Microbiology and biotech laboratories grow cultures in conical flasks that must be swirled and held at a set temperature for days. Floor space is short, and groups that share a room need different speeds and temperatures at once. They need a triple stacked shaking incubator with a 25 mm orbit: three independent places, one above another, each with its own flask tray, speed and temperature.

It runs day and night. Users load flasks several times a day, watch them without disturbing the run, spill medium, and wipe up with 70% ethanol. Trays come out without tools and keep our standard size.

We are a laboratory equipment maker with sheet-metal, welding, machining, coating and assembly shops. Suppliers offer castings, plastic and rubber mouldings, extrusions, glass, springs, printed parts, circuit boards, refrigeration and catalogue components.

| Subject | Target or limit |
|---|---|
| Volume | 400 stacks a year |
| Orbit | 25 mm ± 0.5 mm, for every flask |
| Tray | 850 × 470 mm (our standard) |
| Load per tray | 15 kg; at least eight 2 l flasks, 166 mm across, 320 mm high with plug |
| Speed | to 350 rpm; 200 rpm is enough in the top place |
| Temperature | 8 to 55 °C in a 20 °C room |
| Space, closed | 1,200 wide, 1,000 deep, 2,250 mm high |
| Top tray | at most 1,450 mm above the floor |
| Mass | at most 500 kg |
| Access | tray draws out 350 mm or more; at most 40 N by hand |
| Misuse | a user leans with 150 N on whatever stands open, loaded tray drawn |
| Mains | 230 V, 10 A sockets, IEC 60320 C14 inlets |
| Safety | IEC 61010-1; no hand can reach a moving tray |
| Cost | €9,000 factory cost a stack; €100,000 tooling in all |

The designer's answer:

**What the swirling asks**

1. **The governing load is sideways.** At 350 rpm on a 12.5 mm radius the acceleration is 36.7² × 0.0125 = 16.8 m/s², or 1.7 g. Table, drive arm and tray, with their fittings, come to about 13.7 kg. With 15 kg on top, 28.7 × 16.8 = 480 N turns round nearly six times a second in each of the two lower decks.

2. **The other load is a person.** A loaded tray is drawn out and someone leans on the edge with 150 N. Decision 8 works this through.

**Three climates in one footprint**

3. **Three like decks, bolted together.** One tall cabinet with three trays would save walls, but it can't hold three temperatures, and each opening would disturb all the cultures. Each deck is 1,070 mm wide and 530 mm high. A 130 mm base and a 295 mm hood bring the stack to 2,015 mm. One condensing unit in the hood serves all decks through a valve in each, which costs less than three units.

4. **The drive must be flat.** A motor directly under the table is simplest. A suitable one is 110 mm long, though, and the space under the floor is 30 mm. Each deck would grow by at least 80 mm, which lifts the top tray from 1,310 to about 1,550 mm, over the limit. So the motor stands behind the rear wall, out of heat and spills. A flat belt runs under the floor to a 154 mm flywheel. With a 26 mm pulley the ratio is about 5.9, so a 3,000 rpm motor has speed to spare.

**The same circle for every flask**

5. **One driven crank and two idlers.** A single crank would let the table rotate. Two cranks in line with the shaft could flip at dead centre. The idlers therefore stand 170 mm to each side and 100 mm behind. Three rigid cranks would fight over small errors of throw, so the idlers' upper bearings float in O-rings.
   - The journal's 14 mm shank is loaded 15 mm above its socket: 480 N × 15 mm / 269 mm³ = 27 MPa from the side force. The load sits higher than the bearings and adds a rocking moment, so the fatigue life in stainless 303 is still to be tested.
   - The plate and arm that hold the bearings are A356 sand castings. Each has its three seats bored in one set-up, so the centres agree. Die-casting tools would take too much of the tooling budget at 1,200 decks a year.

6. **Balance follows the load.** A 10 mm steel sector of 168 mm radius gives about 239 kg mm, enough for the table and 5 kg. Each 5 mm trim plate adds 84 kg mm. At 15 kg the need is 28.7 × 12.5 = 359 kg mm. One trim plate leaves 36 kg mm, or about 50 N at 350 rpm; both suit 19 kg. The weights lie below the load, so a rocking moment remains. The top deck, where it would sway the stack most, is held to 250 rpm; the others run to 400.

**A door that is also a shelf**

7. **The door folds down.** A side-hung door would sweep about a metre of aisle and leave the drawn tray hanging. Folded down, this one reaches 452 mm in front of the cabinet and carries the tray on six ball units. The tray travels 410 mm, so back-row necks come out in front of the frame, while 36 to 60 mm of tray, depending on where the table has stopped, stays on its PTFE glides.

8. **Curved sectors hold it level.** They run into the chamber and meet stops behind the frame.
   - The lean gives 150 N × 0.443 m = 66 Nm, the evenly loaded tray 23 Nm, and the door's unbalanced weight about 5 Nm.
   - If the user leans over one sector, that side takes the 66 Nm and half of the rest, 80 Nm. At a 137 mm lever that is about 590 N.
   - The weakest section is the sector's 14 × 5 mm nose, loaded 32 mm beyond its ring: 590 N × 32 mm / 163 mm³ = 116 MPa against a yield of about 210 MPa, so laser-cut 304 will do.
   - A sprung catch holds the opening door at 45° until the table stands. A braked motor doesn't prove that, for a snapped belt would leave the table turning. So a reed switch on the floor counts the table's own turns by the magnet on its hook, and the catch lets go only after 5 s without one. If the count fails while the motor runs, as it does with no tray on, the controller brakes the motor and keeps the catch out for five minutes. Unbraked, the turning parts' 75 J against about 0.1 Nm of drag last 2 × 75 J / (41.9 rad/s × 0.1 Nm) = 36 s. They slow by 41.9 / 36 = 1.16 rad/s², so the last turn takes √(4π / 1.16) = 3.3 s.

9. **Springs carry most of the door.** Two long extension springs pull with about 215 N each when open. At a 60 mm lever they give 26 Nm against roughly 31 Nm of door. Friction washers at the hinges hold it in between.

10. **The outer door is foamed polyurethane.** A steel injection tool for a part over a metre wide would swallow the tooling budget. Rigid foam with a coloured skin needs only a low-pressure two-part mould, insulates, and takes bow, ribs and handle lip in one piece. It wants draft and no undercuts.

**Locking a tray without tools**

11. **Cones behind, hooks in front.** The tray slides on to two cones that widen upward and so hold it down as well. Two sprung hooks wedge it home. Over the last degrees of opening, the right sector tips a lever that lifts the right hook's tail and so swings both hooks down, wherever the table has stopped. A magnet on one hook tells the controller that the tray is caught.

**Keeping spills from the mains**

12. **Stainless liner, coated steel housing.** The liner is 1 mm 304, welded and drained. A deck's mains parts sit behind the rear wall, except the heater and its cut-out in the air duct. Rivet nuts through the liner have closed ends, so spills can't follow the screws.

13. **Air circulates behind a baffle.** Two fans draw it in low, past coil and heater, and return it high. The thinnest foam board, 15 mm at the back, passes about 0.025 × 0.46 / 0.015 = 0.8 W/K. Even if the whole chamber loses ten times that, 55 °C needs 280 W of the 750 W heater. A separate cut-out guards the heater.

**Making it at 1,200 decks a year**

- Housing, liner, covers: punched or laser-cut, then folded; one inside radius per sheet.
- Base and bearers: sawn box tube, welded.
- Table and tray: 6 and 5 mm aluminium 5052, laser-cut and drilled.
- Shafts, journals, posts, cones: turned from stainless bar.
- Guides, ramps, saddles: sawn or cut acetal.
- Foam, gaskets, pads: sawn or die-cut.
- Bought: motor, belt, 6003 stainless bearings, ball units, fans, coil, heater, solenoid latch, supply, condensing unit.

**Putting it together**

1. Weld the base; fit its one levelling foot.
2. Weld bearers, liner, frame and shell; insulate; fit rear wall and climate parts, then the baffle.
3. Build the drive on its plate. Hang the belt on the flywheel's lip, lower the drive on to the floor with the flywheel through the hatch, and draw the belt back to the motor.
4. Fit ejector, springs and table.
5. Hang the finished door, hook on its springs, set hinge drag, fit catch and tray, and close the back.
6. Stack and bolt the decks; add the cooling unit, join its pipes to the decks with the rear covers off, and add the hood.

**Check against the brief**

| Target | Verdict |
|---|---|
| 400 a year | not shown: the processes need no dedicated line, but 1,200 decks are 23 a week, and the hours for welding, door moulding and assembly have to be worked out |
| Orbit | 25.0 mm nominal; spread to be tested |
| Tray | met, 850 × 470 mm |
| Load, flasks | met for space: ten clamp positions, 380 mm between tray and lintel; 15 kg running to be tested |
| Speed | rated 400 rpm, 250 in the top deck; to be tested loaded |
| Temperature | designed for 4 to 65 °C; to be tested, above all cooling three decks from one unit |
| Space | met: 1,076 × 893 × 2,015 mm over side screws, grip and drain spigots |
| Top tray | met, 1,310 mm |
| Mass | met, 445 kg |
| Access | travel met, 410 mm; tray force estimated at 13 N, more if a sagging tray climbs the ramps, door about 20 N, to be tested |
| Lean | sectors at 116 MPa; welds and screws to be tested |
| Mains | met when running: 750 + 200 W is 4.1 A a deck, 350 W is 1.5 A for the hood; the compressor's start is to be tested |
| Day and night | missed: the main shaft's lower bearings have too short a life; the change is given below |
| Watching | met: a lamp and a 740 × 284 mm window show the flasks with the door shut |
| 70% ethanol | stainless steel and glass stand it; paint, door skin and panel foil need a wipe test |
| IEC 61010-1 | to be tested |
| No reach to a moving tray | missed: opening the door brakes the motor and a catch holds it at 45° until the table itself stands, but a quick hand can reach over it. Before release, the catch must be changed to hold the door fully shut until then, and to let a tool free it from outside in a power cut. Where such a catch sits, and how the door is hung and shut past it, has still to be worked out; the model doesn't have it |
| Cost, tooling | not costed; sand castings, folded sheet and the foam mould serve them, but parts, labour and tools must be priced against both limits before release |

Trade-offs, the first of them still open:

- The main shaft's two lower bearings are only 10 mm apart at their centres. Each therefore carries 1 kN or more at full load. A 6003 is rated at about 6 kN, in stainless steel often less, so its nominal life is at most 6³ = 216 million turns, or 14 months day and night at 350 rpm. That is too short for a machine that seldom stops: before release the bearings must be larger or stand further apart, and life in continuous running has to be proved.
- Users must take the trim plates off for light loads. Under an empty tray both plates leave 407 − 171 = 236 kg mm, about 410 N at 400 rpm, and two such decks in step could shift the stack on a wet floor. So each deck's control board carries a vibration sensor, and the controller slows the motor when the deck shakes. The shake at which it acts is to be set by test.
- The lowest tray is only 250 mm above the floor.

design.py (build123d, millimetres) builds the pieces and their assembly, and ends with product, the parts list, where each made piece names the folder of its shop programs. Part 1 of 3:

FILE: design.py
"""Triple stacked shaking incubator with a 25 mm orbit: three like decks on a base, under a cooling hood."""

from math import asin, atan2, cos, degrees, dist, hypot, radians, sin, tan

from build123d import *


# Stack. A deck's sizes start at the middle of its lower front edge.
WIDTH, DEPTH, DECK_H, BASE_H, HOOD_H = 1070, 725, 530, 130, 295
DECKS, OPEN_DECK = (1, 2, 3), 3
SIDES = (-1, 1)
SKIN, SHEET, FRAME_T = 1, 1.5, 2
HALF = WIDTH / 2
SHELL_X = HALF - SKIN
INNER_X = SHELL_X - SHEET
FRAME_Y = SKIN + FRAME_T
PILOT, CLEAR, CLEAR_M4 = 2.7, 4, 4.5  # the first two for 3.5 tapping screws
RIVET_NUTS = {4: (6, 15), 5: (7, 19), 6: (9, 22)}  # closed-end rivet nuts in liner and tubes: hole and length

# Base
TUBE_W, TUBE_H, TUBE_WALL, TUBE_R = 60, 40, 3, 4.5
LEG_X, STUB_H, PAD, PAD_T, NUT_PLATE_T = 470, 20, (90, 70), 4, 12
LEG_TOP, FOOT_THREAD = BASE_H - TUBE_H, (25, 85)
STUB_Z = LEG_TOP - STUB_H
FOOT = (-LEG_X, TUBE_W / 2)
LEGS = [(LEG_X, TUBE_W / 2), (LEG_X, DEPTH - TUBE_W / 2), (-LEG_X, DEPTH - TUBE_W / 2)]

# Housing
PLINTH_H, SHELL_Y, COVER_Y = 84, 616, 570
NOTCH_Y, NOTCH_W, NOTCH_H = (150, 490), 80, 28
BOLT_X = 515
BOLTS = [(s * BOLT_X, y) for s in SIDES for y in NOTCH_Y]
OPEN_X, SILL_Z, LINTEL_Z = 478, 104, 500
STRIP_W, STRIP_D, STRIP_SCREW_Y, STRIP_SCREW_Z = 32, 75, 65, (20, 185, 345, 510)
LAP_Y, COVER_SCREW_Z = 600, (50, 480)
VENT_Y, VENT_Z = 666, 138
BEARER_H, SIDE_BEARER_X, DRIVE_BEARER_X, DRIVE_BEARER_W = 30, 447, 220, 40
LINER_X, LINER_Y, CEILING_Z = 492, 598, 502.5
LINER_Z = SHEET + BEARER_H
FLOOR_Z = LINER_Z + SKIN
BACK_FOAM, SIDE_FOAM, SIDE_FOAM_Z, FOAM_PLAY, LAGGING_T = 15, 37, 515, 3, 4
WALL_Y = LINER_Y + SKIN + BACK_FOAM
WALL_BACK = WALL_Y + SHEET
BAFFLE_X, BAFFLE_Y, BAFFLE_TOP_Y, BAFFLE_Z, BAFFLE_KINK_Z, BAFFLE_LIP = 451, 548, 520, 135, 375, 20
GUTTER_Z = BAFFLE_Z + 5  # the shelf under the coil falls away from the wall
GRILLE_X, GRILLE_Z = 194, 220
BAFFLE_SCREWS = [(s * 400, GUTTER_Z - 12) for s in SIDES]
CEILING_SCREWS = [(s * 400, BAFFLE_TOP_Y - 12) for s in SIDES]
WALL_SCREWS = [(s * 425, z) for s in SIDES for z in (160, 470)]
SEAL_W, SEAL_H, BUFFER = 10, 7, (495.5, 505)
PIPE_HOLE, DRAIN = (460, 675), (-188, 560)
DRAIN_D, DRAIN_R, DRAIN_Z, SPIGOT = 12, 18, (12.5, 10), 25  # a tube that falls to the rear and takes a 12 mm hose

# Hood
HOOD_FRONT_H, HOOD_SLOPE_Y, HOOD_LIP, HOOD_SCREW_Z = 142, 265, 30, 16
HOOD_FRONT_SCREWS, HOOD_SIDE_SCREWS = (-440, -220, 0, 220, 440), (65, 660)
ROUND_VENT, ROUND_VENT_D = (150, 122), 140
COOLER, COOLER_FEET = (230, 450), [(x, y) for x in (-230, 230) for y in (-140, 140)]

# Drive
THROW = 12.5
AXIS_Y = 296
CRANKS = [(0, 0), (-170, 100), (170, 100)]  # main shaft and idlers, from the main axis
PLATE_Z, PLATE_T, PLATE_X, PLATE_Y = 34, 8, 240, (-105, 130)
PLATE_SCREWS = [(s * DRIVE_BEARER_X, y) for s in SIDES for y in (-90, 115)]
SPOT_D, SPOT_Z = 14, PLATE_T - 2
BRACE_W, BRACE_H, BRACE_ENDS = 9, 24, [*CRANKS[1:], (-200, -82), (200, -82)]
HATCH, HATCH_Y, GASKET_T = (390, 205), 12.5, 2
RIB_T, BELT_WAY = 6, (140, 25.5)
RIB_Y = [AXIS_Y + HATCH_Y + s * (HATCH[1] / 2 + RIB_T) for s in SIDES]
BORE, SEAT, BEARING_W, BOSS_D, SHOULDER, DRAFT = 35, 17.005, 10, 54, 3, 2  # stainless 6003-2RS C3 bearings, seats k5 and M7
BOSS_H, BOSS_BORE, RELIEF_D, NECK_D = 27, BORE - 0.01, 29, 21
FLOAT_BORE, DAMPER_CORD, DAMPER_GROOVE = BORE + 0.4, 2, (38.2, 2.7)  # the idlers' upper bearings float in O-rings
DAMPER_Z = (-1.5 * BEARING_W, -0.5 * BEARING_W)
BORE_RING, SHAFT_RING = (37, 1.6), (16.2, 1.1)  # DIN 472 and DIN 471 grooves
LOWER_Z = PLATE_Z + SHOULDER
WEB_Z, WEB_H, WEB_D, FLANGE_D, FLANGE_T = 62, 17, 46, 80, 7
SHANK_D, SHANK_L, SOCKET_L, LEAD_IN = 14, 12, 14, 0.5
CROSS_PIN, CROSS_PIN_L, CROSS_PIN_Z = 3.97, 24, WEB_Z + WEB_H - SHANK_L / 2  # reamed for a 4 mm pin
WEIGHT_R, WEIGHT_T, WEIGHT_ARC = 168, 10, 160
TRIM_R, TRIM_T = (50, 150), 5  # the weight alone balances a load of 5 kg, with one trim plate 12 kg, with both 19 kg
TRIM_SCREWS = [(s * 68, 80) for s in SIDES]
WEIGHT_SCREWS = [(33 * cos(radians(a)), 33 * sin(radians(a))) for a in (90, 210, 330)]
TABLE_Z, TABLE_T = 104, 6
UPPER_Z = TABLE_Z - 2 * BEARING_W
ARM_W, ARM_T, ARM_NOSE = 36, 12, -80
ARM_SCREWS = [(0, ARM_NOSE), *((f * x, f * y) for x, y in CRANKS[1:] for f in (0.3, 0.7))]
WHEEL_D, WHEEL_Z, WHEEL_T, CROWN, WHEEL_LIP, HUB_D, STUB_D = 154, 12, 14, (0.3, 3), (3, 2), 30, 14
KEY_W, KEY_L, KEY_Z, KEY_DEPTH, KEYWAY, KEYWAY_W = 5, 14, 26, 3, STUB_D / 2 + 2.3, 5.06  # DIN 6885
THREAD_Z, HUB_L, SLIP, SPINDLE_D = (WHEEL_Z - 7.5, WHEEL_Z + 0.5), LOWER_Z - WHEEL_Z, 0.02, 8
PULLEY_D, PULLEY_Z, PULLEY_H, BELT_W, BELT_T = 26, 12, 16, 10, 1.5
MOTOR_Y, MOTOR_Z, MOTOR_PLATE_T = 672, 30, 3
MOTOR_SCREWS = [(a * 23.57, b * 23.57) for a in SIDES for b in SIDES]  # NEMA 23
MOTOR_POSTS = [(a * 52, b * 20) for a in SIDES for b in SIDES]

# Table and tray, from the middle of the tray
TRAY, TRAY_T = (850, 470), 5
GLIDE_X, GLIDE_W, GLIDE_T, GLIDE_L, GLIDE_SINK = 220, 20, 4.5, 470, 0.5
TABLE_TOP = TABLE_Z + TABLE_T
TRAY_Z = TABLE_TOP + GLIDE_T
CAP_D = 30
GUIDE_W, GUIDE_H, GUIDE_L, GUIDE_SCREW_Y = 12, 10, 460, (-200, 0, 200)
GUIDE_X = TRAY[0] / 2 + 0.5 + GUIDE_W / 2
CONES, CONE_D, CONE_H = [(s * 300, 228) for s in SIDES], (12, 26), 14
HANDLE_W, HANDLE_H, HANDLE_Y, ROD_D, ROD_R = 114, 46, -225, 8, 12
CLAMP_X, CLAMP_Y, CLAMP_SCREW_X = [170 * i for i in range(-2, 3)], (-120, 80), 20
CLAMP_T, CLAMP_R, FINGER_W, FINGER_H, FLASK_LIFT = 0.8, 4, 24, 88, 90  # for a 2 l conical flask, ISO 24450
MAT_T, CLAMP_PAD_D, CLAMP_PAD_T = 2, 110, 3
FLASKS = {2000: (166, 280, 50), 1000: (131, 220, 42), 500: (105, 180, 34), 250: (85, 145, 34)}  # ISO 1773, ISO 24450: across, high, neck
LOAD = {1000: [(-350, 135), (-215, 135)], 500: [(62, 135), (220, -20), (305, 125)],
        250: [(345, -92), (250, -165), (125, 28), (-70, 108), (-145, -162), (-190, -2), (-325, -72)]}

# Tray lock
LOCK_ROD = 10
SADDLE_W, SADDLE_L, SADDLE_H, SADDLE_SCREW_Y, SADDLE_AXIS = 15, 38, 15, 12, LOCK_ROD / 2 + 0.1
HOOK_X, HOOK_T, HOOK_Y, HOOK_Z = 300, 6, -165, TABLE_Z - SADDLE_AXIS
HOOK_SADDLE_X = HOOK_X - HOOK_T / 2 - 0.5 - SADDLE_W / 2
HOOK_WEDGE, HOOK_LEAD_IN = 6, 25  # slopes of the hook's face
OVERTRAVEL, WEDGE_END, HOOK_TIP, UNHOOK = 8, 5, 12, 20  # turns of the hook from where it meets the seated tray
HOOK_SEAT, TABLE_SEAT_Y, HOOK_MAGNET, HOOK_MAGNET_AT = (28, -30), HOOK_Y + 33, (8, 25), (77, -34.5)
EJECTOR_Y, EJECTOR_Z, EJECTOR_SADDLE_X = 28, FLOOR_Z + SADDLE_AXIS, (DRIVE_BEARER_X, 426.5)
TRIP_X, TRIP_L, TRIP_LEAN, TRIP_END, LIFT_X, LIFT_L, LIFT_END = 445, 166, 10, 472, (197, 255), 182, 325

# Door, as it stands when shut
HINGE_Y, HINGE_Z, SWING = -9, 85, 90
BLOCK_X, BLOCK_L, BLOCK_H, BLOCK_Y, BLOCK_BORE = 476, 24, 12, -15, 6.1  # reamed for the shank of an M6 screw
BUSH_FLANGE, FRICTION_T, DISC_T = 1, 1.6, 1.7  # disc springs press with 650 N, so that each hinge drags 1.5 Nm
PAN_Y, PAN_X, PAN_Z = -4, 525, (94, 522)
DOOR_BACK, DOOR_EDGE_Y, DOOR_BOW, DOOR_Z = PAN_Y - SHEET, -25, 55, (88, 528)
BOW_R = (HALF**2 + DOOR_BOW**2) / (2 * DOOR_BOW)
BOW_Y = DOOR_EDGE_Y - DOOR_BOW + BOW_R
WINDOW_X, WINDOW_Z = 370, (168, 452)
PANE, PANE_T, PANE_Y, SPACER_W, SPACER_D = (760, 298), 4, -46, 10, 31
PANE_Z, PANE_R = 309, 3
TAPE_T = DOOR_BACK - PANE_Y - 2 * PANE_T - SPACER_D
DOOR_SCREWS, DOOR_INSERT = [(s * 512, z) for s in SIDES for z in (130, 310, 490)], (7, 10)
RIB_PITCH, RIB_DEPTH, RIBS = 14, 3, 20
GRIP_D, GRIP_OUT, GRIP_Z, GRIP_X, GAP_X, GRIP_SCREW_X = 26, 50, 467, 172, 158, 166
GRIP_R, GRIP_PLAY = BOW_R + GRIP_OUT, 0.5
SLEEVE_D, SLEEVE_WALL, SLEEVE_L = 9, 1, 106
HINGE_ARM_T, HINGE_ARM_TOP = 5, 200
HINGE_ARM_X = BLOCK_X - BUSH_FLANGE - HINGE_ARM_T / 2
RAIL_X, RAIL_W, RAIL_T, RAIL_Z, TIE_W = 418, 70, 15, (108, 495), 40
RAIL_SCREW_X, RAIL_SCREW_Z, BALL_X, BALL_Z, STOP_PIN_Z = 430, (140, 300, 480), 400, (205, 305, 410), 444
BALL_SEAT, BALL_H = 23.9, TRAY_Z - HINGE_Z - (PAN_Y + RAIL_T - HINGE_Y)  # reamed for the ball units, whose crowns lie level with the glides
RAMP_Z, RAMP_L, RAMP_TOP, RAMP_SCREWS = 110, 75, 33, (51, 66)
LIP_X, LIP_Z, LIP_H, LIP_L, LIP_SCREWS = GUIDE_X + THROW + 0.5, 330, 15, 230, (-70, 0, 70)
SECTOR_T, SECTOR_R, NOSE_R, SECTOR_SCREW_Z = 5, (80, 110), 150, (122, 240)
SECTOR_X = RAIL_X + RAIL_W / 2 + SECTOR_T / 2
JAMB_X, JAMB_Y, JAMB_Z = (OPEN_X + 1, LINER_X - 1), FRAME_Y + 20, (60, 300)
STOP_T, STOP_X, STOP_Z = 10, 453, (212, 237)
CATCH_ANGLE, CATCH_R, CATCH_TRAVEL, CATCH_BODY, CATCH_BOLT, CATCH_EARS = 45, 175, 10, (44, 28, 31), (35, 10, 8), 21
CATCH_X, CATCH_PLATE_T, CATCH_PLATE_Y, CATCH_PLATE_Z = -481, 5, 165, (160, 220)
POST_D, POST_NECK, POST_GROOVE, POST_H = 14, 10, 3.6, 14
SPRING_X, ANCHOR_Y, SPRING_ARM, SPRING_ANGLE = SECTOR_X + SECTOR_T / 2 + POST_NECK, 580, 90, 38
SPRING_EYE = (HINGE_Y + SPRING_ARM * cos(radians(SPRING_ANGLE)), HINGE_Z + SPRING_ARM * sin(radians(SPRING_ANGLE)))
DOOR_SPRING, HOOK_SPRING = (18, 3), (13, 1.1)  # outside and wire
DOOR_COILS, HOOK_COILS = (156, 495), (10, 55)  # active coils and free length
MAGNET_AT, REED_OFFSET, DOOR_CABLE = (-485, 470), 10, (416, 78)  # the door's magnet faces one end of its reed switch

# Control panel, in its own sloping plane
PANEL, PANEL_TILT, PANEL_AT, FOIL_T = (312, 58), 36, (0, -68, 503), 0.25
DISPLAYS, DISPLAY = [(-54, 4), (21, 4)], (38, 19, 8)
KEYS, KEY_D, KEY_TRAVEL = [(84, 11), (108, 11), (88, -4), (112, -4), (130, 4)], 9, 0.3
PILOT_LAMPS = [(-60, -9.5), (-18, -9.5)]
PANEL_BOARD, PANEL_BOARD_AT, BOARD_T, STANDOFF_L = (250, 31), (21, 2.5), 1.6, 8
PANEL_POSTS = [(-98, 3), (-22, 12), (70, 3), (141, 3)]
PANEL_PLUG = (-86, 3)

# Climate and electrics as (x, z)
FAN_EARS, COIL_Z, COIL_EARS, HEATER_Z, HEATER_EARS, CUTOUT, CUTOUT_EARS = 165, 315, 360, 410, 315, (-150, 450), 15
HEATER_SCREWS, HEATER_GAP = [(s * HEATER_EARS, HEATER_Z) for s in SIDES], 15
CLIMATE_SCREWS = [(x + s * e, z) for s in SIDES for x, z, e in [(-GRILLE_X, GRILLE_Z, FAN_EARS), (GRILLE_X, GRILLE_Z, FAN_EARS),
                  (0, COIL_Z, COIL_EARS), (*CUTOUT, CUTOUT_EARS)]]
VENTS, VENT_D = [(0, 470), (-472, 450)], 16  # stale air leaves the duct, fresh air enters the chamber
BUSHINGS, BUSHING_D = [(-410, 400), (410, 270), (410, 350), (472, 400), (-472, 330), *VENTS], 24
SUPPLY, SUPPLY_EARS, RELAY, RELAY_EARS, VALVE, VALVE_EARS = (-290, 140), 115, (-280, 400), 24, (300, 420), 25
UNIT_SCREWS = [(x + s * e, z) for s in SIDES for (x, z), e in [(SUPPLY, SUPPLY_EARS), (RELAY, RELAY_EARS), (VALVE, VALVE_EARS)]]
BOARD, BOARD_AT = (180, 80), (150, 200)
BOARD_POSTS = [(x, s * 35) for x in (-85, 0, 85) for s in SIDES]
WALL_POSTS = [(BOARD_AT[0] + x, BOARD_AT[1] + z) for x, z in BOARD_POSTS]
TERMINALS = {"supply": (42, -33), "motor": (18, -33), "fans": (-18, -33), "panel": (-44, -33),
             "catch": (69, 33), "relay": (52, 33), "valve": (35, 33), "lamp": (18, 33), "door": (-23, 33), "sensor": (-46, 33), "hook": (-69, 33), "table": (-69, -33)}
INLET, INLET_CUT = (-380, 250), (28, 48)  # cut-out for an IEC 60320 C14 inlet module
EARTH, FLOOR_EARTH = (-470, 250), (-470, 670)  # the second as (x, y)
SENSOR, LAMP, CLIPS = (15, 270), (110, 480), [(480, 275), (480, 463)]  # the lamp as (y, z), the clips of its lead as (x, y)

# What follows from the sizes
TRAY_Y = AXIS_Y - THROW
DRAW = TRAY_Y - TRAY[1] / 2 - (HINGE_Y - (STOP_PIN_Z - HINGE_Z) + POST_D / 2)
TRIP = TRIP_LEAN + degrees(asin((EJECTOR_Y - (JAMB_Y - LOCK_ROD / 2)) / TRIP_L))
TAIL_Z = EJECTOR_Z + LIFT_L * sin(radians(TRIP)) + LOCK_ROD / 2 - HOOK_Z
HOOK_SWITCH = (-HOOK_X, AXIS_Y + HOOK_Y + HOOK_MAGNET_AT[0])  # it sees 2.2 mT or more with the hooks shut, under 1.2 if they miss the tray
TABLE_SWITCH = (HOOK_SWITCH[0], HOOK_SWITCH[1] - 32)  # in each turn the same magnet gives it 2.4 mT on the near side and 0.8 on the far side
CATCH_WAY = Vector(0, cos(radians(CATCH_ANGLE)), sin(radians(CATCH_ANGLE)))
CATCH_AT = Plane((CATCH_X, HINGE_Y, HINGE_Z), CATCH_WAY, (1, 0, 0)).location * Pos(CATCH_R, HINGE_Y - JAMB_Y + CATCH_BOLT[1] / 2)
PANEL_PLANE = Plane(PANEL_AT, (1, 0, 0), (0, -cos(radians(PANEL_TILT)), sin(radians(PANEL_TILT))))
PANEL_BOARD_Z = SHEET - STANDOFF_L
UP, DOWN = (Align.CENTER, Align.CENTER, Align.MIN), (Align.CENTER, Align.CENTER, Align.MAX)
CUT = Mode.SUBTRACT


def across(x):
    """The plane of (y, z) at x."""
    return Plane.YZ.offset(x)


def upright(y):
    """The plane of (x, z) at y."""
    return Plane.XZ.offset(-y)


def on(plane, spots):
    return [plane.location * Pos(p) for p in spots]


def block(xs, ys, zs, mode=Mode.ADD):
    with Locations((min(xs), min(ys), min(zs))):
        Box(*(abs(b - a) for a, b in (xs, ys, zs)), align=Align.MIN, mode=mode)


def discs(*rows, mode=Mode.ADD):
    """Cylinders on the z axis: (diameter, from, to)."""
    for d, z0, z1 in rows:
        with Locations((0, 0, min(z0, z1))):
            Cylinder(d / 2, abs(z1 - z0), align=UP, mode=mode)


def holes(plane, spots, d, depth=5):
    """Holes that reach depth to both sides of the plane."""
    with Locations(*on(plane, spots)):
        Cylinder(d / 2, 2 * depth, mode=CUT)


def sunk(plane, spots, m):
    """Clearance holes for ISO 10642 screws whose heads lie flush in the plane."""
    with Locations(*on(plane, spots)):
        CounterSinkHole(0.55 * m, 1.12 * m, counter_sink_angle=90)


def slots(plane, spots, size, depth=5):
    with Locations(*on(plane, spots)):
        Box(*size, 2 * depth, mode=CUT)


def grid(middle, pitch, count):
    return [(middle[0] + p.position.X, middle[1] + p.position.Y) for p in GridLocations(*pitch, *count).local_locations]


def fold(plane, points, t, length, r=None):
    """Bent sheet: points are the corners of its right-hand face, the inner radius is r or else t."""
    corners, r = [Vector(p) for p in points], r or t
    ways = [(b - a).normalized() for a, b in zip(corners, corners[1:])]
    left = [way.rotate(Axis.Z, 90) for way in ways]
    with BuildSketch(plane) as strip:
        with BuildLine():
            a, b = corners[0], corners[0] + left[0] * t
            Line(a, b)
            for corner, m, n, way in zip(corners[1:], left, left[1:], ways):
                radii = (r + t, r) if m.cross(n).Z > 0 else (-r, -r - t)
                centre = corner + (m + n) / (1 + m.dot(n)) * radii[0]
                a, b = (TangentArc(Line(p, centre - m * radius) @ 1, centre - n * radius, tangent=way) @ 1 for p, radius in zip((a, b), radii))
            Polyline(a, corners[-1], corners[-1] + left[-1] * t, b)
        make_face()
    extrude(strip.sketch, length, dir=plane.z_dir)


def turned(*points):
    """A solid of revolution about z through (radius, z)."""
    with BuildSketch(Plane.XZ) as half:
        Polygon(*points, align=None)
    revolve(half.sketch, Axis.Z)


def tube(w, h, length, plane=Plane.XY):
    with BuildSketch(plane) as section:
        RectangleRounded(w, h, TUBE_R)
        RectangleRounded(w - 2 * TUBE_WALL, h - 2 * TUBE_WALL, TUBE_R - TUBE_WALL, mode=CUT)
    extrude(section.sketch, length)


def mitre(length, w):
    """Cuts both ends of a bar along z at 45 degrees; its long side is at +x."""
    with BuildSketch(Plane.XZ) as keep:
        Polygon((w, -w / 2), (w, length + w / 2), (-w, length - 1.5 * w), (-w, 1.5 * w), align=None)
    extrude(keep.sketch, w, both=True, mode=Mode.INTERSECT)


def bent_rod(points, d=ROD_D, radius=ROD_R, wall=0):
    with BuildLine() as path:
        FilletPolyline(*points, radius=radius)
    with BuildSketch(Plane(points[0], z_dir=Vector(points[1]) - Vector(points[0]))) as section:
        Circle(d / 2)
        if wall:
            Circle(d / 2 - wall, mode=CUT)
    sweep(section.sketch, path.wire())


# Base

def make_base_rail(length, bolts=()):
    with BuildPart() as rail:
        tube(TUBE_W, TUBE_H, length)
        mitre(length, TUBE_W)
        if bolts:
            holes(upright(TUBE_H / 2), [(BOLT_X - HALF + TUBE_W / 2, y) for y in bolts], RIVET_NUTS[6][0])
    return rail.part


def make_long_rail():
    return make_base_rail(WIDTH)


def make_side_rail():
    return make_base_rail(DEPTH, sorted({*NOTCH_Y, *(DEPTH - y for y in NOTCH_Y)}))  # drilled for either side


def make_leg(length=LEG_TOP - PAD_T):
    with BuildPart() as leg:
        tube(TUBE_W, TUBE_W, length)
    return leg.part


def make_short_leg():
    return make_leg(STUB_H)


def make_foot_plate():
    with BuildPart() as plate:
        with BuildSketch():
            RectangleRounded(*PAD, 5)
            Circle(4, mode=CUT)  # vent
        extrude(amount=PAD_T)
    return plate.part


def make_nut_plate():
    with BuildPart() as plate:
        with BuildSketch():
            RectangleRounded(TUBE_W, TUBE_W, TUBE_R)
            Circle(6, mode=CUT)
        extrude(amount=NUT_PLATE_T)
    return plate.part


# Housing

def make_plinth():
    with BuildPart() as plinth:
        fold(upright(SHELL_Y), [(-SHELL_X, PLINTH_H), (-SHELL_X, 0), (SHELL_X, 0), (SHELL_X, PLINTH_H)], SHEET, SHELL_Y - FRAME_Y)
        block((4 - SHELL_X, SHELL_X - 4), (SHELL_Y, DEPTH - 2), (0, SHEET))
        for s in SIDES:
            for y in NOTCH_Y:
                block((s * (SHELL_X - 7), s * HALF), (y - NOTCH_W / 2, y + NOTCH_W / 2), (0, NOTCH_H), CUT)
            holes(across(s * SHELL_X), [(STRIP_SCREW_Y, STRIP_SCREW_Z[0]), (LAP_Y, COVER_SCREW_Z[0])], PILOT)
        holes(Plane.XY, BOLTS, 7)
        holes(Plane.XY, [(x, MOTOR_Y + y) for x, y in MOTOR_POSTS], 7.1)
        holes(Plane.XY, [PIPE_HOLE], 60)
        holes(Plane.XY, [FLOOR_EARTH], 4)
    return plinth.part


def make_bearer(w, back, nuts):
    with BuildPart() as bearer:
        tube(w, BEARER_H, back - FRAME_Y, upright(back))
        for m, spots in nuts.items():
            holes(Plane.XY.offset(BEARER_H / 2), spots, RIVET_NUTS[m][0])
    return bearer.part


def make_side_bearer():  # drilled for either side
    spots = [(EJECTOR_SADDLE_X[1], EJECTOR_Y - SADDLE_SCREW_Y), (EJECTOR_SADDLE_X[1], EJECTOR_Y + SADDLE_SCREW_Y), (SPRING_X, ANCHOR_Y)]
    return make_bearer(TUBE_W, LINER_Y, {5: [(s * (x - SIDE_BEARER_X), y) for x, y in spots for s in SIDES]})


def make_drive_bearer():
    return make_bearer(DRIVE_BEARER_W, DEPTH - 5, {5: [(0, EJECTOR_Y + s * SADDLE_SCREW_Y) for s in SIDES], 6: [(0, AXIS_Y + y) for x, y in PLATE_SCREWS if x > 0]})


def make_front_rib(belt=False):
    """Stands under the hatch's long edge and takes the gasket's squeeze."""
    with BuildPart() as rib:
        Box(2 * DRIVE_BEARER_X - DRIVE_BEARER_W, RIB_T, BEARER_H, align=UP)
        if belt:
            with BuildSketch(upright(0)):
                RectangleRounded(BELT_WAY[0], 2 * BELT_WAY[1], 3)
            extrude(amount=RIB_T, both=True, mode=CUT)
    return rib.part


def make_rear_rib():
    return make_front_rib(belt=True)


def make_shell():
    with BuildPart() as shell:
        fold(upright(SHELL_Y), [(SHELL_X, PLINTH_H), (SHELL_X, DECK_H), (-SHELL_X, DECK_H), (-SHELL_X, PLINTH_H)], SHEET, SHELL_Y - 2 * SKIN)
        holes(Plane.XY.offset(DECK_H), BOLTS, 8.7)
        for s in SIDES:
            holes(across(s * SHELL_X), [(STRIP_SCREW_Y, z) for z in STRIP_SCREW_Z[1:]] + [(LAP_Y, COVER_SCREW_Z[1])], PILOT)
    return shell.part


def make_front_frame():
    with BuildPart() as frame:
        with BuildSketch(upright(FRAME_Y)):
            with Locations((0, (DECK_H - SHEET) / 2)):
                RectangleRounded(2 * INNER_X, DECK_H - SHEET, 2)
            with Locations((0, (SILL_Z + LINTEL_Z) / 2)):
                RectangleRounded(2 * OPEN_X, LINTEL_Z - SILL_Z, 2, mode=CUT)
            with Locations(DOOR_CABLE):
                Circle(4, mode=CUT)
        extrude(amount=FRAME_T)
    return frame.part


def make_hinge_block():
    with BuildPart() as lug:
        block((-BLOCK_L / 2, BLOCK_L / 2), (BLOCK_Y - HINGE_Y, SKIN - HINGE_Y), (-BLOCK_H / 2, BLOCK_H / 2))
        holes(Plane.YZ, [(0, 0)], BLOCK_BORE, BLOCK_L)
    return lug.part


def make_jamb():
    """Ties hinge and door stop together behind the frame."""
    with BuildPart() as jamb:
        Box(JAMB_X[1] - JAMB_X[0], JAMB_Y - FRAME_Y, JAMB_Z[1] - JAMB_Z[0])
    return jamb.part


def make_door_stop():
    with BuildPart() as stop:
        Box(JAMB_X[0] - STOP_X, STOP_T, STOP_Z[1] - STOP_Z[0])
    return stop.part


def make_catch_plate():
    with BuildPart() as plate:
        block((CATCH_X - CATCH_PLATE_T, CATCH_X), (JAMB_Y, CATCH_PLATE_Y), CATCH_PLATE_Z)
        holes(Plane(CATCH_AT), [(0, s * CATCH_EARS) for s in SIDES], 5, CATCH_PLATE_T)
    return plate.part


def make_corner_strip():
    with BuildPart() as strip:
        fold(Plane.XY.offset(-DECK_H / 2), [(HALF - STRIP_W, 0), (HALF, 0), (HALF, STRIP_D)], SKIN, DECK_H)
        holes(across(HALF), [(STRIP_SCREW_Y, z - DECK_H / 2) for z in STRIP_SCREW_Z], CLEAR)
    return strip.part


def make_liner_tub():
    x, top = LINER_X + SKIN, CEILING_Z + SKIN
    with BuildPart() as tub:
        fold(upright(LINER_Y + SKIN), [(-x, top), (-x, LINER_Z), (x, LINER_Z), (x, top)], SKIN, LINER_Y + SKIN - FRAME_Y)
        floor = Plane.XY.offset(FLOOR_Z)
        slots(floor, [(0, AXIS_Y + HATCH_Y)], HATCH)
        holes(floor, [(x, AXIS_Y + y) for x, y in PLATE_SCREWS], 7)
        holes(floor, [(x, EJECTOR_Y + s * SADDLE_SCREW_Y) for x in EJECTOR_SADDLE_X for s in SIDES] + [(s * SPRING_X, ANCHOR_Y) for s in SIDES], RIVET_NUTS[5][0])
        holes(floor, [DRAIN], DRAIN_D)
    return tub.part


def drain_path():
    return [(*DRAIN, FLOOR_Z), (*DRAIN, DRAIN_Z[0]), (DRAIN[0], DEPTH + SPIGOT, DRAIN_Z[1])]


def make_drain():
    """Welded in flush with the floor."""
    with BuildPart() as drain:
        bent_rod(drain_path(), DRAIN_D, DRAIN_R, SKIN)
    return drain.part


def make_vent_tube():
    return make_ring(VENT_D - 2 * SKIN, VENT_D, DEPTH - LINER_Y + 8)


def make_liner_top():
    y, z = LINER_Y + SKIN, CEILING_Z + SKIN
    with BuildPart() as top:
        fold(across(-LINER_X), [(y, FLOOR_Z), (y, z), (FRAME_Y, z)], SKIN, 2 * LINER_X)
        with BuildSketch(upright(y)):  # the lower corners clear the tub's bends
            with Locations(*((s * LINER_X, FLOOR_Z) for s in SIDES)):
                Rectangle(2, 2, rotation=45)
        extrude(amount=SKIN, mode=CUT)
        holes(upright(y), CLIMATE_SCREWS + HEATER_SCREWS + BAFFLE_SCREWS + WALL_SCREWS, RIVET_NUTS[4][0])
        holes(upright(y), BUSHINGS, BUSHING_D)
        holes(Plane.XY.offset(z), CEILING_SCREWS, RIVET_NUTS[4][0])
    return top.part


def make_baffle():
    slope = Vector(0, BAFFLE_TOP_Y - BAFFLE_Y, CEILING_Z - BAFFLE_KINK_Z).normalized()
    upper = Plane((0, BAFFLE_Y, BAFFLE_KINK_Z), (1, 0, 0), Vector(1, 0, 0).cross(slope))
    shelf = Plane((0, BAFFLE_Y, BAFFLE_Z), (1, 0, 0), (0, BAFFLE_Z - GUTTER_Z, LINER_Y - BAFFLE_Y))
    with BuildPart() as baffle:
        fold(across(-BAFFLE_X), [(LINER_Y, GUTTER_Z - BAFFLE_LIP), (LINER_Y, GUTTER_Z), (BAFFLE_Y, BAFFLE_Z), (BAFFLE_Y, BAFFLE_KINK_Z),
                                 (BAFFLE_TOP_Y, CEILING_Z), (BAFFLE_TOP_Y - BAFFLE_LIP, CEILING_Z)], SKIN, 2 * BAFFLE_X)
        for plane, z in ((upright(BAFFLE_Y), GRILLE_Z), (upper, 92)):
            slots(plane, [p for s in SIDES for p in grid((s * GRILLE_X, z), (36, 11), (7, 5))], (32, 8), 2)
        holes(upright(BAFFLE_Y), [SENSOR], 8)
        holes(upright(LINER_Y), BAFFLE_SCREWS, CLEAR_M4)
        holes(Plane.XY.offset(CEILING_Z), CEILING_SCREWS, CLEAR_M4)
        holes(shelf, [(DRAIN[0], DRAIN[1] - BAFFLE_Y)], 8)  # condensate drips into the drain
    return baffle.part


def make_duct_end():
    """Closes the air duct and its gutter."""
    with BuildPart() as end:
        with BuildSketch(across(-SKIN / 2)) as outline:
            Polygon((BAFFLE_Y - SKIN, BAFFLE_Z - SKIN), (LINER_Y, GUTTER_Z - SKIN), (LINER_Y, CEILING_Z), (BAFFLE_TOP_Y - SKIN, CEILING_Z), (BAFFLE_Y - SKIN, BAFFLE_KINK_Z), align=None)
            fillet(outline.vertices(), 2 * SKIN)
        extrude(amount=SKIN)
    return end.part


def make_floor_foam():
    with BuildPart() as foam:
        Box(SIDE_BEARER_X - DRIVE_BEARER_X - (TUBE_W + DRIVE_BEARER_W) / 2 - 2 * FOAM_PLAY, LINER_Y - FRAME_Y, BEARER_H - FOAM_PLAY, align=UP)
    return foam.part


def make_tunnel_lagging():
    """Closed-cell sheet under the floor, so that it doesn't sweat over the belt."""
    x0, x1, y0 = DRAIN[0] + DRAIN_D, DRIVE_BEARER_X - DRIVE_BEARER_W / 2 - FOAM_PLAY, RIB_Y[1] + RIB_T
    with BuildPart() as lagging:
        with BuildSketch():
            with Locations((x0, y0)):
                RectangleRounded(x1 - x0, LINER_Y - y0, 3, align=Align.MIN)
        extrude(amount=LAGGING_T)
    return lagging.part


def make_plate_lagging():
    """The same under the drive plate."""
    with BuildPart() as lagging:
        with BuildSketch():
            with Locations((0, HATCH_Y)):
                RectangleRounded(HATCH[0] - 1, HATCH[1] - 1, 3)
        extrude(amount=LAGGING_T)
        holes(Plane.XY, CRANKS[:1], HUB_D + 4)
        holes(Plane.XY, CRANKS[1:], 20)
    return lagging.part


def make_side_foam():
    with BuildPart() as foam:
        block((0, SIDE_FOAM), (FRAME_Y, LINER_Y - 4), (FLOOR_Z, SIDE_FOAM_Z))
    return foam.part


def make_top_foam():
    with BuildPart() as foam:
        block((-LINER_X, LINER_X), (FRAME_Y, LINER_Y), (CEILING_Z + SKIN, DECK_H - SHEET - FOAM_PLAY))
        holes(Plane.XY.offset(CEILING_Z), CEILING_SCREWS, 20, 30)  # clear of the rivet nuts
    return foam.part


def make_back_foam():
    with BuildPart() as foam:
        block((8 - INNER_X, INNER_X - 8), (WALL_Y - BACK_FOAM, WALL_Y), (FLOOR_Z, SIDE_FOAM_Z))
        holes(upright(WALL_Y), BUSHINGS + HEATER_SCREWS, BUSHING_D, BACK_FOAM)
        holes(upright(WALL_Y), CLIMATE_SCREWS + BAFFLE_SCREWS + WALL_SCREWS + UNIT_SCREWS, 12, BACK_FOAM)  # clear of rivet nuts and screws
    return foam.part


def make_rear_wall():
    with BuildPart() as wall:
        with BuildSketch(upright(WALL_BACK)):
            with Locations((0, DECK_H / 2)):
                RectangleRounded(2 * INNER_X - 1, DECK_H - 2 * SHEET, 4)
            Rectangle(2 * DRIVE_BEARER_X + DRIVE_BEARER_W + 1, 2 * LINER_Z, mode=CUT)  # bearers, belt and drain pass here
        extrude(amount=SHEET)
        for spots, d in ((UNIT_SCREWS, PILOT), (WALL_SCREWS, CLEAR_M4), (BUSHINGS, BUSHING_D), (WALL_POSTS, 4.2), ([EARTH], 4)):
            holes(upright(WALL_BACK), spots, d)
    return wall.part


def make_rear_cover():
    with BuildPart() as cover:
        fold(Plane.XY, [(HALF, COVER_Y), (HALF, DEPTH), (-HALF, DEPTH), (-HALF, COVER_Y)], SKIN, DECK_H)
        for s in SIDES:
            slots(across(s * HALF), grid((VENT_Y, VENT_Z), (19, 10), (5, 9)), (15, 6), 2)
            holes(across(s * HALF), [(LAP_Y, z) for z in COVER_SCREW_Z], CLEAR)
        slots(upright(DEPTH), [INLET], INLET_CUT)
        holes(upright(DEPTH), [EARTH], 4)
        holes(upright(DEPTH), [(DRAIN[0], DRAIN_Z[1] + 0.5)], DRAIN_D + 2)
        holes(upright(DEPTH), VENTS, VENT_D + 2)
    return cover.part


def seal_section():
    """A silicone lip on a flat foot. It leans toward the opening, and the door presses it in by 2."""
    x, y = SEAL_W / 2, SEAL_H / 2
    return [(-x, y), (-x, y - 1.5), (x - 2, y - 1.5), (1 - x, 0.8 - y), (1.7 - x, -y), (x, y - 1.5), (x, y)]


def make_seal(length):
    with BuildPart() as seal:
        with BuildSketch():
            Polygon(*seal_section(), align=None)
        extrude(amount=length + 2 * SEAL_W)
        mitre(length + 2 * SEAL_W, SEAL_W)
    return seal.part


def make_long_seal():
    return make_seal(2 * OPEN_X)


def make_short_seal():
    return make_seal(LINTEL_Z - SILL_Z)


# Hood

def hood_outline():
    return [(DEPTH, 0), (DEPTH, HOOD_H), (HOOD_SLOPE_Y, HOOD_H), (0, HOOD_FRONT_H), (0, 0)]


def make_hood_floor():
    with BuildPart() as floor:
        fold(upright(DEPTH - 2), [(-SHELL_X, HOOD_LIP), (-SHELL_X, 0), (SHELL_X, 0), (SHELL_X, HOOD_LIP)], SHEET, DEPTH - 10)
        fold(across(6 - SHELL_X), [(SKIN, HOOD_LIP), (SKIN, 0), (10, 0)], SHEET, 2 * (SHELL_X - 6))
        holes(Plane.XY, BOLTS, 7)
        holes(Plane.XY, [PIPE_HOLE], 60)
        holes(Plane.XY, [FLOOR_EARTH], 4)
        holes(Plane.XY, [(COOLER[0] + x, COOLER[1] + y) for x, y in COOLER_FEET], 6)
        holes(upright(SKIN), [(x, HOOD_SCREW_Z) for x in HOOD_FRONT_SCREWS], PILOT)
        for s in SIDES:
            holes(across(s * SHELL_X), [(y, HOOD_SCREW_Z) for y in HOOD_SIDE_SCREWS], PILOT)
    return floor.part


def make_hood_cover():
    with BuildPart() as cover:
        fold(across(-SHELL_X), hood_outline(), SKIN, 2 * SHELL_X)
        holes(upright(0), [(x, HOOD_SCREW_Z) for x in HOOD_FRONT_SCREWS], CLEAR)
        slots(upright(DEPTH), grid((-200, 160), (36, 14), (12, 8)), (32, 8), 2)  # warm air leaves here
        slots(upright(DEPTH), [INLET], INLET_CUT)
        holes(upright(DEPTH), [EARTH], 4)
    return cover.part


def make_hood_side(intake=False):
    with BuildPart() as side:
        with BuildSketch(Plane.YZ) as outline:
            Polygon(*hood_outline(), align=None)
            fillet(outline.vertices().filter_by(lambda v: v.Y > 0), 2 * SKIN)
        extrude(amount=SKIN)
        slots(Plane.YZ, [p for p in grid(ROUND_VENT, (19, 11), (7, 13)) if dist(p, ROUND_VENT) < ROUND_VENT_D / 2], (16, 8))
        if intake:
            slots(Plane.YZ, grid((420, 150), (36, 14), (8, 15)), (32, 8))
        holes(Plane.YZ, [(y, HOOD_SCREW_Z) for y in HOOD_SIDE_SCREWS], CLEAR)
    return side.part


def make_left_hood_side():
    return make_hood_side()


def make_right_hood_side():
    return make_hood_side(intake=True)


# Drive

def plate_casting(stock=0):
    with BuildPart() as casting:
        with BuildSketch():
            with Locations((0, sum(PLATE_Y) / 2)):
                RectangleRounded(2 * PLATE_X, PLATE_Y[1] - PLATE_Y[0], 12)
        extrude(amount=PLATE_T, taper=DRAFT)
        with BuildSketch():
            with Locations(*CRANKS):
                Circle(BOSS_D / 2 - 1)
        extrude(amount=BOSS_H + stock, taper=DRAFT)
        for end in BRACE_ENDS:
            with BuildSketch():
                SlotCenterPoint(Vector(end) / 2, end, BRACE_W)
            extrude(amount=BRACE_H, taper=DRAFT)
        fillet([e for e in casting.edges() if e.geom_type not in (GeomType.LINE, GeomType.CIRCLE)], 4)  # between braces and bosses
        fillet([edge for wire in casting.faces().filter_by(Plane.XY).sort_by(Axis.Z)[1].inner_wires() for edge in wire.edges()], 3)
        if stock:
            extrude(casting.faces().sort_by(Axis.Z)[0], stock)
    return casting.part


def lead_in(d, z):
    """Chamfers the mouth of a bore."""
    with Locations((0, 0, z)):
        Cone(d / 2 - LEAD_IN, d / 2 + LEAD_IN, 2 * LEAD_IN, align=DOWN, mode=CUT)


def make_drive_plate():
    groove = SHOULDER + 2 * BEARING_W
    with BuildPart() as plate:
        add(plate_casting())
        with Locations(*CRANKS):
            discs((RELIEF_D, 0, BOSS_H), (BOSS_BORE, SHOULDER, BOSS_H), (BORE_RING[0], groove, groove + BORE_RING[1]), mode=CUT)
            lead_in(BOSS_BORE, BOSS_H)
        with Locations(*PLATE_SCREWS):
            discs((6.6, 0, PLATE_T), (SPOT_D, SPOT_Z, PLATE_T), mode=CUT)
    return plate.part


def arm_casting(stock=0):
    with BuildPart() as casting:
        for end in [*CRANKS[1:], (0, ARM_NOSE)]:
            with BuildSketch():
                SlotCenterPoint(Vector(end) / 2, end, ARM_W)
            extrude(amount=-ARM_T, taper=DRAFT)
        with BuildSketch():
            with Locations(*CRANKS):
                Circle(BOSS_D / 2)
        extrude(amount=-2 * BEARING_W - SHOULDER, taper=DRAFT)
        fillet(casting.edges(Select.NEW).filter_by(lambda e: e.center().Z < -1), 3)
        if stock:
            extrude(casting.faces().sort_by(Axis.Z)[-1], stock)
    return casting.part


def make_drive_arm():
    with BuildPart() as arm:
        add(arm_casting())
        for spots, bore in ((CRANKS[:1], BOSS_BORE), (CRANKS[1:], FLOAT_BORE)):
            with Locations(*spots):
                discs((RELIEF_D, 0, -BOSS_H), (bore, 0, -2 * BEARING_W), mode=CUT)
                lead_in(bore, 0)
        with Locations(*CRANKS[1:]):
            discs(*((DAMPER_GROOVE[0], z - DAMPER_GROOVE[1] / 2, z + DAMPER_GROOVE[1] / 2) for z in DAMPER_Z), mode=CUT)
        holes(Plane.XY, ARM_SCREWS, 6, BOSS_H)
    return arm.part


def crank_web():
    discs((WEB_D, WEB_Z, WEB_Z + WEB_H), (NECK_D, LOWER_Z + 2 * BEARING_W, WEB_Z))
    with Locations((0, -THROW)):
        discs((SHANK_D, WEB_Z + WEB_H - SOCKET_L, WEB_Z + WEB_H), mode=CUT)
    holes(upright(-WEB_D / 2), [(0, CROSS_PIN_Z)], CROSS_PIN, CROSS_PIN_L + 1)


def make_main_shaft():
    with BuildPart() as shaft:
        discs((FLANGE_D, WEB_Z, WEB_Z + FLANGE_T), (SEAT, LOWER_Z + 0.5, WEB_Z), (STUB_D, WHEEL_Z + 3.5, WEB_Z))
        discs((9.4, WHEEL_Z, WEB_Z), (12, *THREAD_Z))  # M12 with its relief
        chamfer(shaft.edges().sort_by(Axis.Z)[0], 1)
        chamfer(shaft.edges().filter_by(GeomType.CIRCLE).filter_by(lambda e: abs(e.radius - SEAT / 2) < 0.001).sort_by(Axis.Z)[0], LEAD_IN)
        crank_web()
        holes(Plane.XY.offset(WEB_Z), WEIGHT_SCREWS, 5, FLANGE_T)
        with BuildSketch(across(STUB_D / 2)):
            with Locations((0, KEY_Z)):
                SlotOverall(KEY_L, KEY_W, rotation=90)
        extrude(amount=-KEY_DEPTH, mode=CUT)
    return shaft.part


def make_idler_crank():
    groove = LOWER_Z - SHAFT_RING[1]
    with BuildPart() as crank:
        crank_web()
        discs((SEAT, LOWER_Z, WEB_Z), (SHAFT_RING[0], groove, LOWER_Z), (SEAT, PLATE_Z - 1, groove))
        chamfer(crank.edges().sort_by(Axis.Z)[0], LEAD_IN)
    return crank.part


def make_journal():
    foot, groove = WEB_Z + WEB_H, TABLE_Z + SHAFT_RING[1]
    with BuildPart() as journal:
        discs((SHANK_D + 0.04, foot - SHANK_L, foot), (NECK_D, foot, UPPER_Z), (SEAT, UPPER_Z, TABLE_Z), (SHAFT_RING[0], TABLE_Z, groove), (SEAT, groove, TABLE_Z + 4))
        chamfer([journal.edges().sort_by(Axis.Z)[i] for i in (0, -1)], LEAD_IN)
        holes(upright(0), [(0, CROSS_PIN_Z)], 4.2, SHANK_D)
    return journal.part


def weight_sector(r):
    with BuildSketch() as sector:
        with BuildLine():
            rim = CenterArc((0, 0), r, 90 - WEIGHT_ARC / 2, WEIGHT_ARC)
            Polyline(rim @ 0, (0, 0), rim @ 1)
        make_face()
    return sector.sketch


def make_counterweight():
    with BuildPart() as weight:
        with BuildSketch() as outline:
            add(weight_sector(WEIGHT_R))
            Circle(48)
            fillet(outline.vertices(), 8)
            Circle(WEB_D / 2 + 0.2, mode=CUT)
        extrude(amount=WEIGHT_T)
        sunk(Plane.XY.offset(WEIGHT_T), WEIGHT_SCREWS, 5)
        holes(Plane.XY, TRIM_SCREWS, 5, WEIGHT_T)
    return weight.part


def make_trim_weight():
    """Its screws are reached through the table's front windows."""
    with BuildPart() as trim:
        with BuildSketch() as outline:
            add(weight_sector(TRIM_R[1]))
            Circle(TRIM_R[0], mode=CUT)
            fillet(outline.vertices(), 3)
        extrude(amount=TRIM_T)
        sunk(Plane.XY.offset(TRIM_T), TRIM_SCREWS, 5)
    return trim.part


def make_flywheel():
    """The slack belt hangs on its lip while the drive is lowered through the hatch."""
    with BuildPart() as wheel:
        r, (rise, run), (out, lip) = WHEEL_D / 2, CROWN, WHEEL_LIP
        turned((0, 0), (r + out, 0), (r + out, lip), (r - rise, lip), (r, lip + run), (r, WHEEL_T - run), (r - rise, WHEEL_T), (0, WHEEL_T))
        discs((HUB_D, 0, HUB_L - 4), (22, 0, HUB_L))
        discs((STUB_D + SLIP, 0, HUB_L), mode=CUT)
        block((0, KEYWAY), (-KEYWAY_W / 2, KEYWAY_W / 2), (0, HUB_L), CUT)
    return wheel.part


def make_motor_pulley():
    with BuildPart() as pulley:
        discs((PULLEY_D, 0, PULLEY_H), (PULLEY_D + 6, 0, 1.5), (PULLEY_D + 6, PULLEY_H - 1.5, PULLEY_H))
        discs((SPINDLE_D + SLIP, 0, PULLEY_H), mode=CUT)
        holes(across(PULLEY_D / 2), [(0, PULLEY_H / 2)], 4, PULLEY_D / 2)
    return pulley.part


def make_motor_plate():
    with BuildPart() as plate:
        with BuildSketch():
            RectangleRounded(126, 70, 5)
            Circle(19.3, mode=CUT)
            with Locations(*MOTOR_SCREWS):
                Circle(2.25, mode=CUT)
            with Locations(*MOTOR_POSTS):
                SlotOverall(14.5, 4.5, rotation=90, mode=CUT)  # to tension the belt
        extrude(amount=MOTOR_PLATE_T)
    return plate.part


def make_plate_gasket():
    """Closed-cell silicone sponge: 2 kN squeeze it down to the shims."""
    with BuildPart() as gasket:
        with BuildSketch():
            with Locations((0, HATCH_Y)):
                RectangleRounded(2 * PLATE_X, PLATE_Y[1] - PLATE_Y[0], 12)
                RectangleRounded(*HATCH, 3, mode=CUT)
            with Locations(*PLATE_SCREWS):
                Circle(6.5, mode=CUT)  # round the shims that set its squeeze
        extrude(amount=GASKET_T)
    return gasket.part


# Table, tray and lock

def make_table():
    with BuildPart() as table:
        with BuildSketch():
            with Locations((0, 5)):
                RectangleRounded(2 * GUIDE_X + GUIDE_W, TRAY[1] + 10, 5)
            for (x, y), size in (((110, -100), (100, 80)), ((320, 30), (160, 170))):
                with Locations((-x, y), (x, y)):
                    RectangleRounded(*size, 15, mode=CUT)
            with Locations(*CRANKS):
                Circle(CAP_D / 2, mode=CUT)
        extrude(amount=TABLE_T)
        top = Plane.XY.offset(TABLE_T)
        sunk(top, ARM_SCREWS, 6)
        holes(top, CONES + [(a * HOOK_SADDLE_X, HOOK_Y + b * SADDLE_SCREW_Y) for a in SIDES for b in SIDES], 5, TABLE_T)
        holes(top, [(s * x, y) for s in SIDES for x in (GUIDE_X, GLIDE_X) for y in GUIDE_SCREW_Y] + [(s * HOOK_X, TABLE_SEAT_Y) for s in SIDES], 4, TABLE_T)
    return table.part


def make_glide():
    with BuildPart() as glide:
        Box(GLIDE_W, GLIDE_L, GLIDE_T, align=UP)
        with Locations(*((0, y, GLIDE_T) for y in GUIDE_SCREW_Y)):
            CounterSinkHole(2.2, 4.48 + GLIDE_SINK, counter_sink_angle=90)  # the heads lie under the sliding face
    return glide.part


def make_guide(length=GUIDE_L, high=GUIDE_H, screws=GUIDE_SCREW_Y):
    x, y = GUIDE_W / 2, length / 2
    with BuildPart() as guide:
        with BuildSketch():
            Polygon((-x, GUIDE_W - y), (x, -y), (x, y), (-x, y - GUIDE_W), align=None)  # the mitres lead the tray in
        extrude(amount=high)
        sunk(Plane.XY.offset(high), [(0, y) for y in screws], 4)
    return guide.part


def make_cone():
    """Widens upward, so that it holds the tray down as well."""
    with BuildPart() as cone:
        turned((2.55, 0), (CONE_D[0] / 2, 0), (CONE_D[1] / 2, CONE_H), (CONE_D[1] / 2, CONE_H + 1), (2.55, CONE_H + 1))
    return cone.part


def make_tray():
    play = 0.1
    seat = CONE_D[0] + (CONE_D[1] - CONE_D[0]) * (GLIDE_T + TRAY_T) / CONE_H + 2 * play
    with BuildPart() as tray:
        with BuildSketch():
            RectangleRounded(*TRAY, 8)
            with Locations(*((x, y + play) for x, y in CONES)):  # the cones bear on the bottom of their seats
                Circle(seat / 2, mode=CUT)
                Polygon((-seat / 2, 0), (seat / 2, 0), (seat, 12), (-seat, 12), align=None, mode=CUT)
        extrude(amount=TRAY_T)
        holes(Plane.XY, [(x + s * CLAMP_SCREW_X, y) for x in CLAMP_X for y in CLAMP_Y for s in SIDES], 4, TRAY_T)
        sunk(Plane.XY.rotated((0, 180, 0)), [(s * HANDLE_W / 2, HANDLE_Y) for s in SIDES], 4)
    return tray.part


def handle_path():
    x = HANDLE_W / 2
    return [(-x, 0, 0), (-x, 0, HANDLE_H), (x, 0, HANDLE_H), (x, 0, 0)]


def make_tray_handle():
    with BuildPart() as handle:
        bent_rod(handle_path())
        holes(Plane.XY, [(s * HANDLE_W / 2, 0) for s in SIDES], 4, 10)
    return handle.part


def make_mat():
    with BuildPart() as mat:
        with BuildSketch():
            RectangleRounded(TRAY[0] - 20, TRAY[1] - 50, 10)
        extrude(amount=MAT_T)
    return mat.part


def flask_side(size):
    """Corners of a conical flask's side as (radius, z), and the radius of its heel."""
    d, h, neck = FLASKS[size]
    heel, shoulder = d / 6, 0.77 * h
    lean = atan2((d - neck) / 2, shoulder - 1.3 * heel)
    return [(d / 2 - heel + heel * (1 + sin(lean)) / cos(lean), 0), (neck / 2, shoulder), (neck / 2, h)], heel

def finger():
    """Corners of a clamp finger's inner face: it stands up at the flask's heel and presses 0.3 into heel and cone."""
    (foot, shoulder, _), _ = flask_side(2000)
    belly, lean, floor = FLASKS[2000][0] / 2, (foot[0] - shoulder[0]) / shoulder[1], CLAMP_T + CLAMP_PAD_T
    tip = foot[0] - lean * FINGER_H - 0.3
    return [(belly - 0.3, CLAMP_T), (belly - 0.3, floor + (foot[0] - belly) / lean), (tip, floor + FINGER_H), (tip + 7, floor + FINGER_H + 12)]


def make_flask_clamp():
    side = finger()
    with BuildPart() as clamp:
        for turn in (45, 135):
            fold(Plane.XZ.rotated((0, 0, turn)).offset(-FINGER_W / 2), side[::-1] + [(-r, z) for r, z in side], CLAMP_T, FINGER_W, CLAMP_R)
        discs((80, 0, CLAMP_T))
        holes(Plane.XY, [(s * CLAMP_SCREW_X, 0) for s in SIDES], 4.5)
    return clamp.part


def make_clamp_pad():
    """Keeps the glass off the screw heads."""
    with BuildPart() as pad:
        discs((CLAMP_PAD_D, 0, CLAMP_PAD_T))
        holes(Plane.XY, [(s * CLAMP_SCREW_X, 0) for s in SIDES], 9)
    return pad.part


def make_hook():
    """Its lead-in draws the tray home from 5 mm out; a self-locking wedge then presses it on to the cones and takes up 1 mm of wear.
    Its tail lies level when it is open, so that it opens as far anywhere on the orbit."""
    edge = Vector(-TRAY[1] / 2 - HOOK_Y, TRAY_Z + TRAY_T - HOOK_Z)
    face = lambda turn, out=0: edge.rotate(Axis.Z, -turn) * (1 + radians(turn) * tan(radians(HOOK_WEDGE)) + out)
    tip = face(HOOK_TIP, radians(HOOK_TIP - WEDGE_END) * (tan(radians(HOOK_LEAD_IN)) - tan(radians(HOOK_WEDGE))))
    tail = [Vector(p).rotate(Axis.Z, -UNHOOK) for p in ((56, TAIL_Z), (89, TAIL_Z), (108, TAIL_Z + 10), (106, 1.5), (58, 1.5))]
    throat = Vector(-72, SADDLE_AXIS).rotate(Axis.Z, OVERTRAVEL)
    y, z = HOOK_SEAT
    with BuildPart() as hook:
        with BuildSketch(across(-HOOK_T / 2)):
            with BuildLine():
                wedge = ThreePointArc(face(-OVERTRAVEL), edge, face(WEDGE_END))
                Polyline(wedge @ 1, tip, tip - Vector(8, 0), (-86, 12), (-86, -8), (-75, -20), (-6, -16), (y - 10, z - 10), (y + 10, z - 10), *tail,
                         (y + 9, z), (y + 3, z), (y + 3, z + 5), (y - 3, z + 5), (y - 3, z), (y - 9, z), (9, -0.5), (-12, -0.5), throat, wedge @ 0)
            make_face()
            Circle(LOCK_ROD / 2, mode=CUT)  # cradles the shaft, to which it is welded
        extrude(amount=HOOK_T)
        holes(Plane.YZ, [HOOK_MAGNET_AT], HOOK_MAGNET[0] + 0.1)
    return hook.part


def make_hook_shaft():
    with BuildPart() as shaft:
        Cylinder(LOCK_ROD / 2, 2 * HOOK_X + HOOK_T + 12, rotation=(0, 90, 0))
    return shaft.part


def make_saddle():
    with BuildPart() as saddle:
        with BuildSketch(across(-SADDLE_W / 2)):
            Rectangle(SADDLE_L, SADDLE_H, align=(Align.CENTER, Align.MIN))
            SlotCenterPoint((0, 0), (0, SADDLE_AXIS), LOCK_ROD + 0.2, mode=CUT)
        extrude(amount=SADDLE_W)
        holes(Plane.XY, [(0, s * SADDLE_SCREW_Y) for s in SIDES], 5.5, SADDLE_H)
    return saddle.part


def ejector_path():
    y, z = TRIP_L * sin(radians(TRIP_LEAN)), TRIP_L * cos(radians(TRIP_LEAN))
    return [(TRIP_END, y, z), (TRIP_X, y, z), (TRIP_X, 0, 0), (LIFT_X[0], 0, 0), (LIFT_X[1], LIFT_L, 0), (LIFT_END, LIFT_L, 0)]


def make_ejector():
    """The right sector pushes its upper tip forward, and its finger lifts the hooks' tail anywhere on the orbit."""
    with BuildPart() as ejector:
        bent_rod(ejector_path(), LOCK_ROD)
    return ejector.part
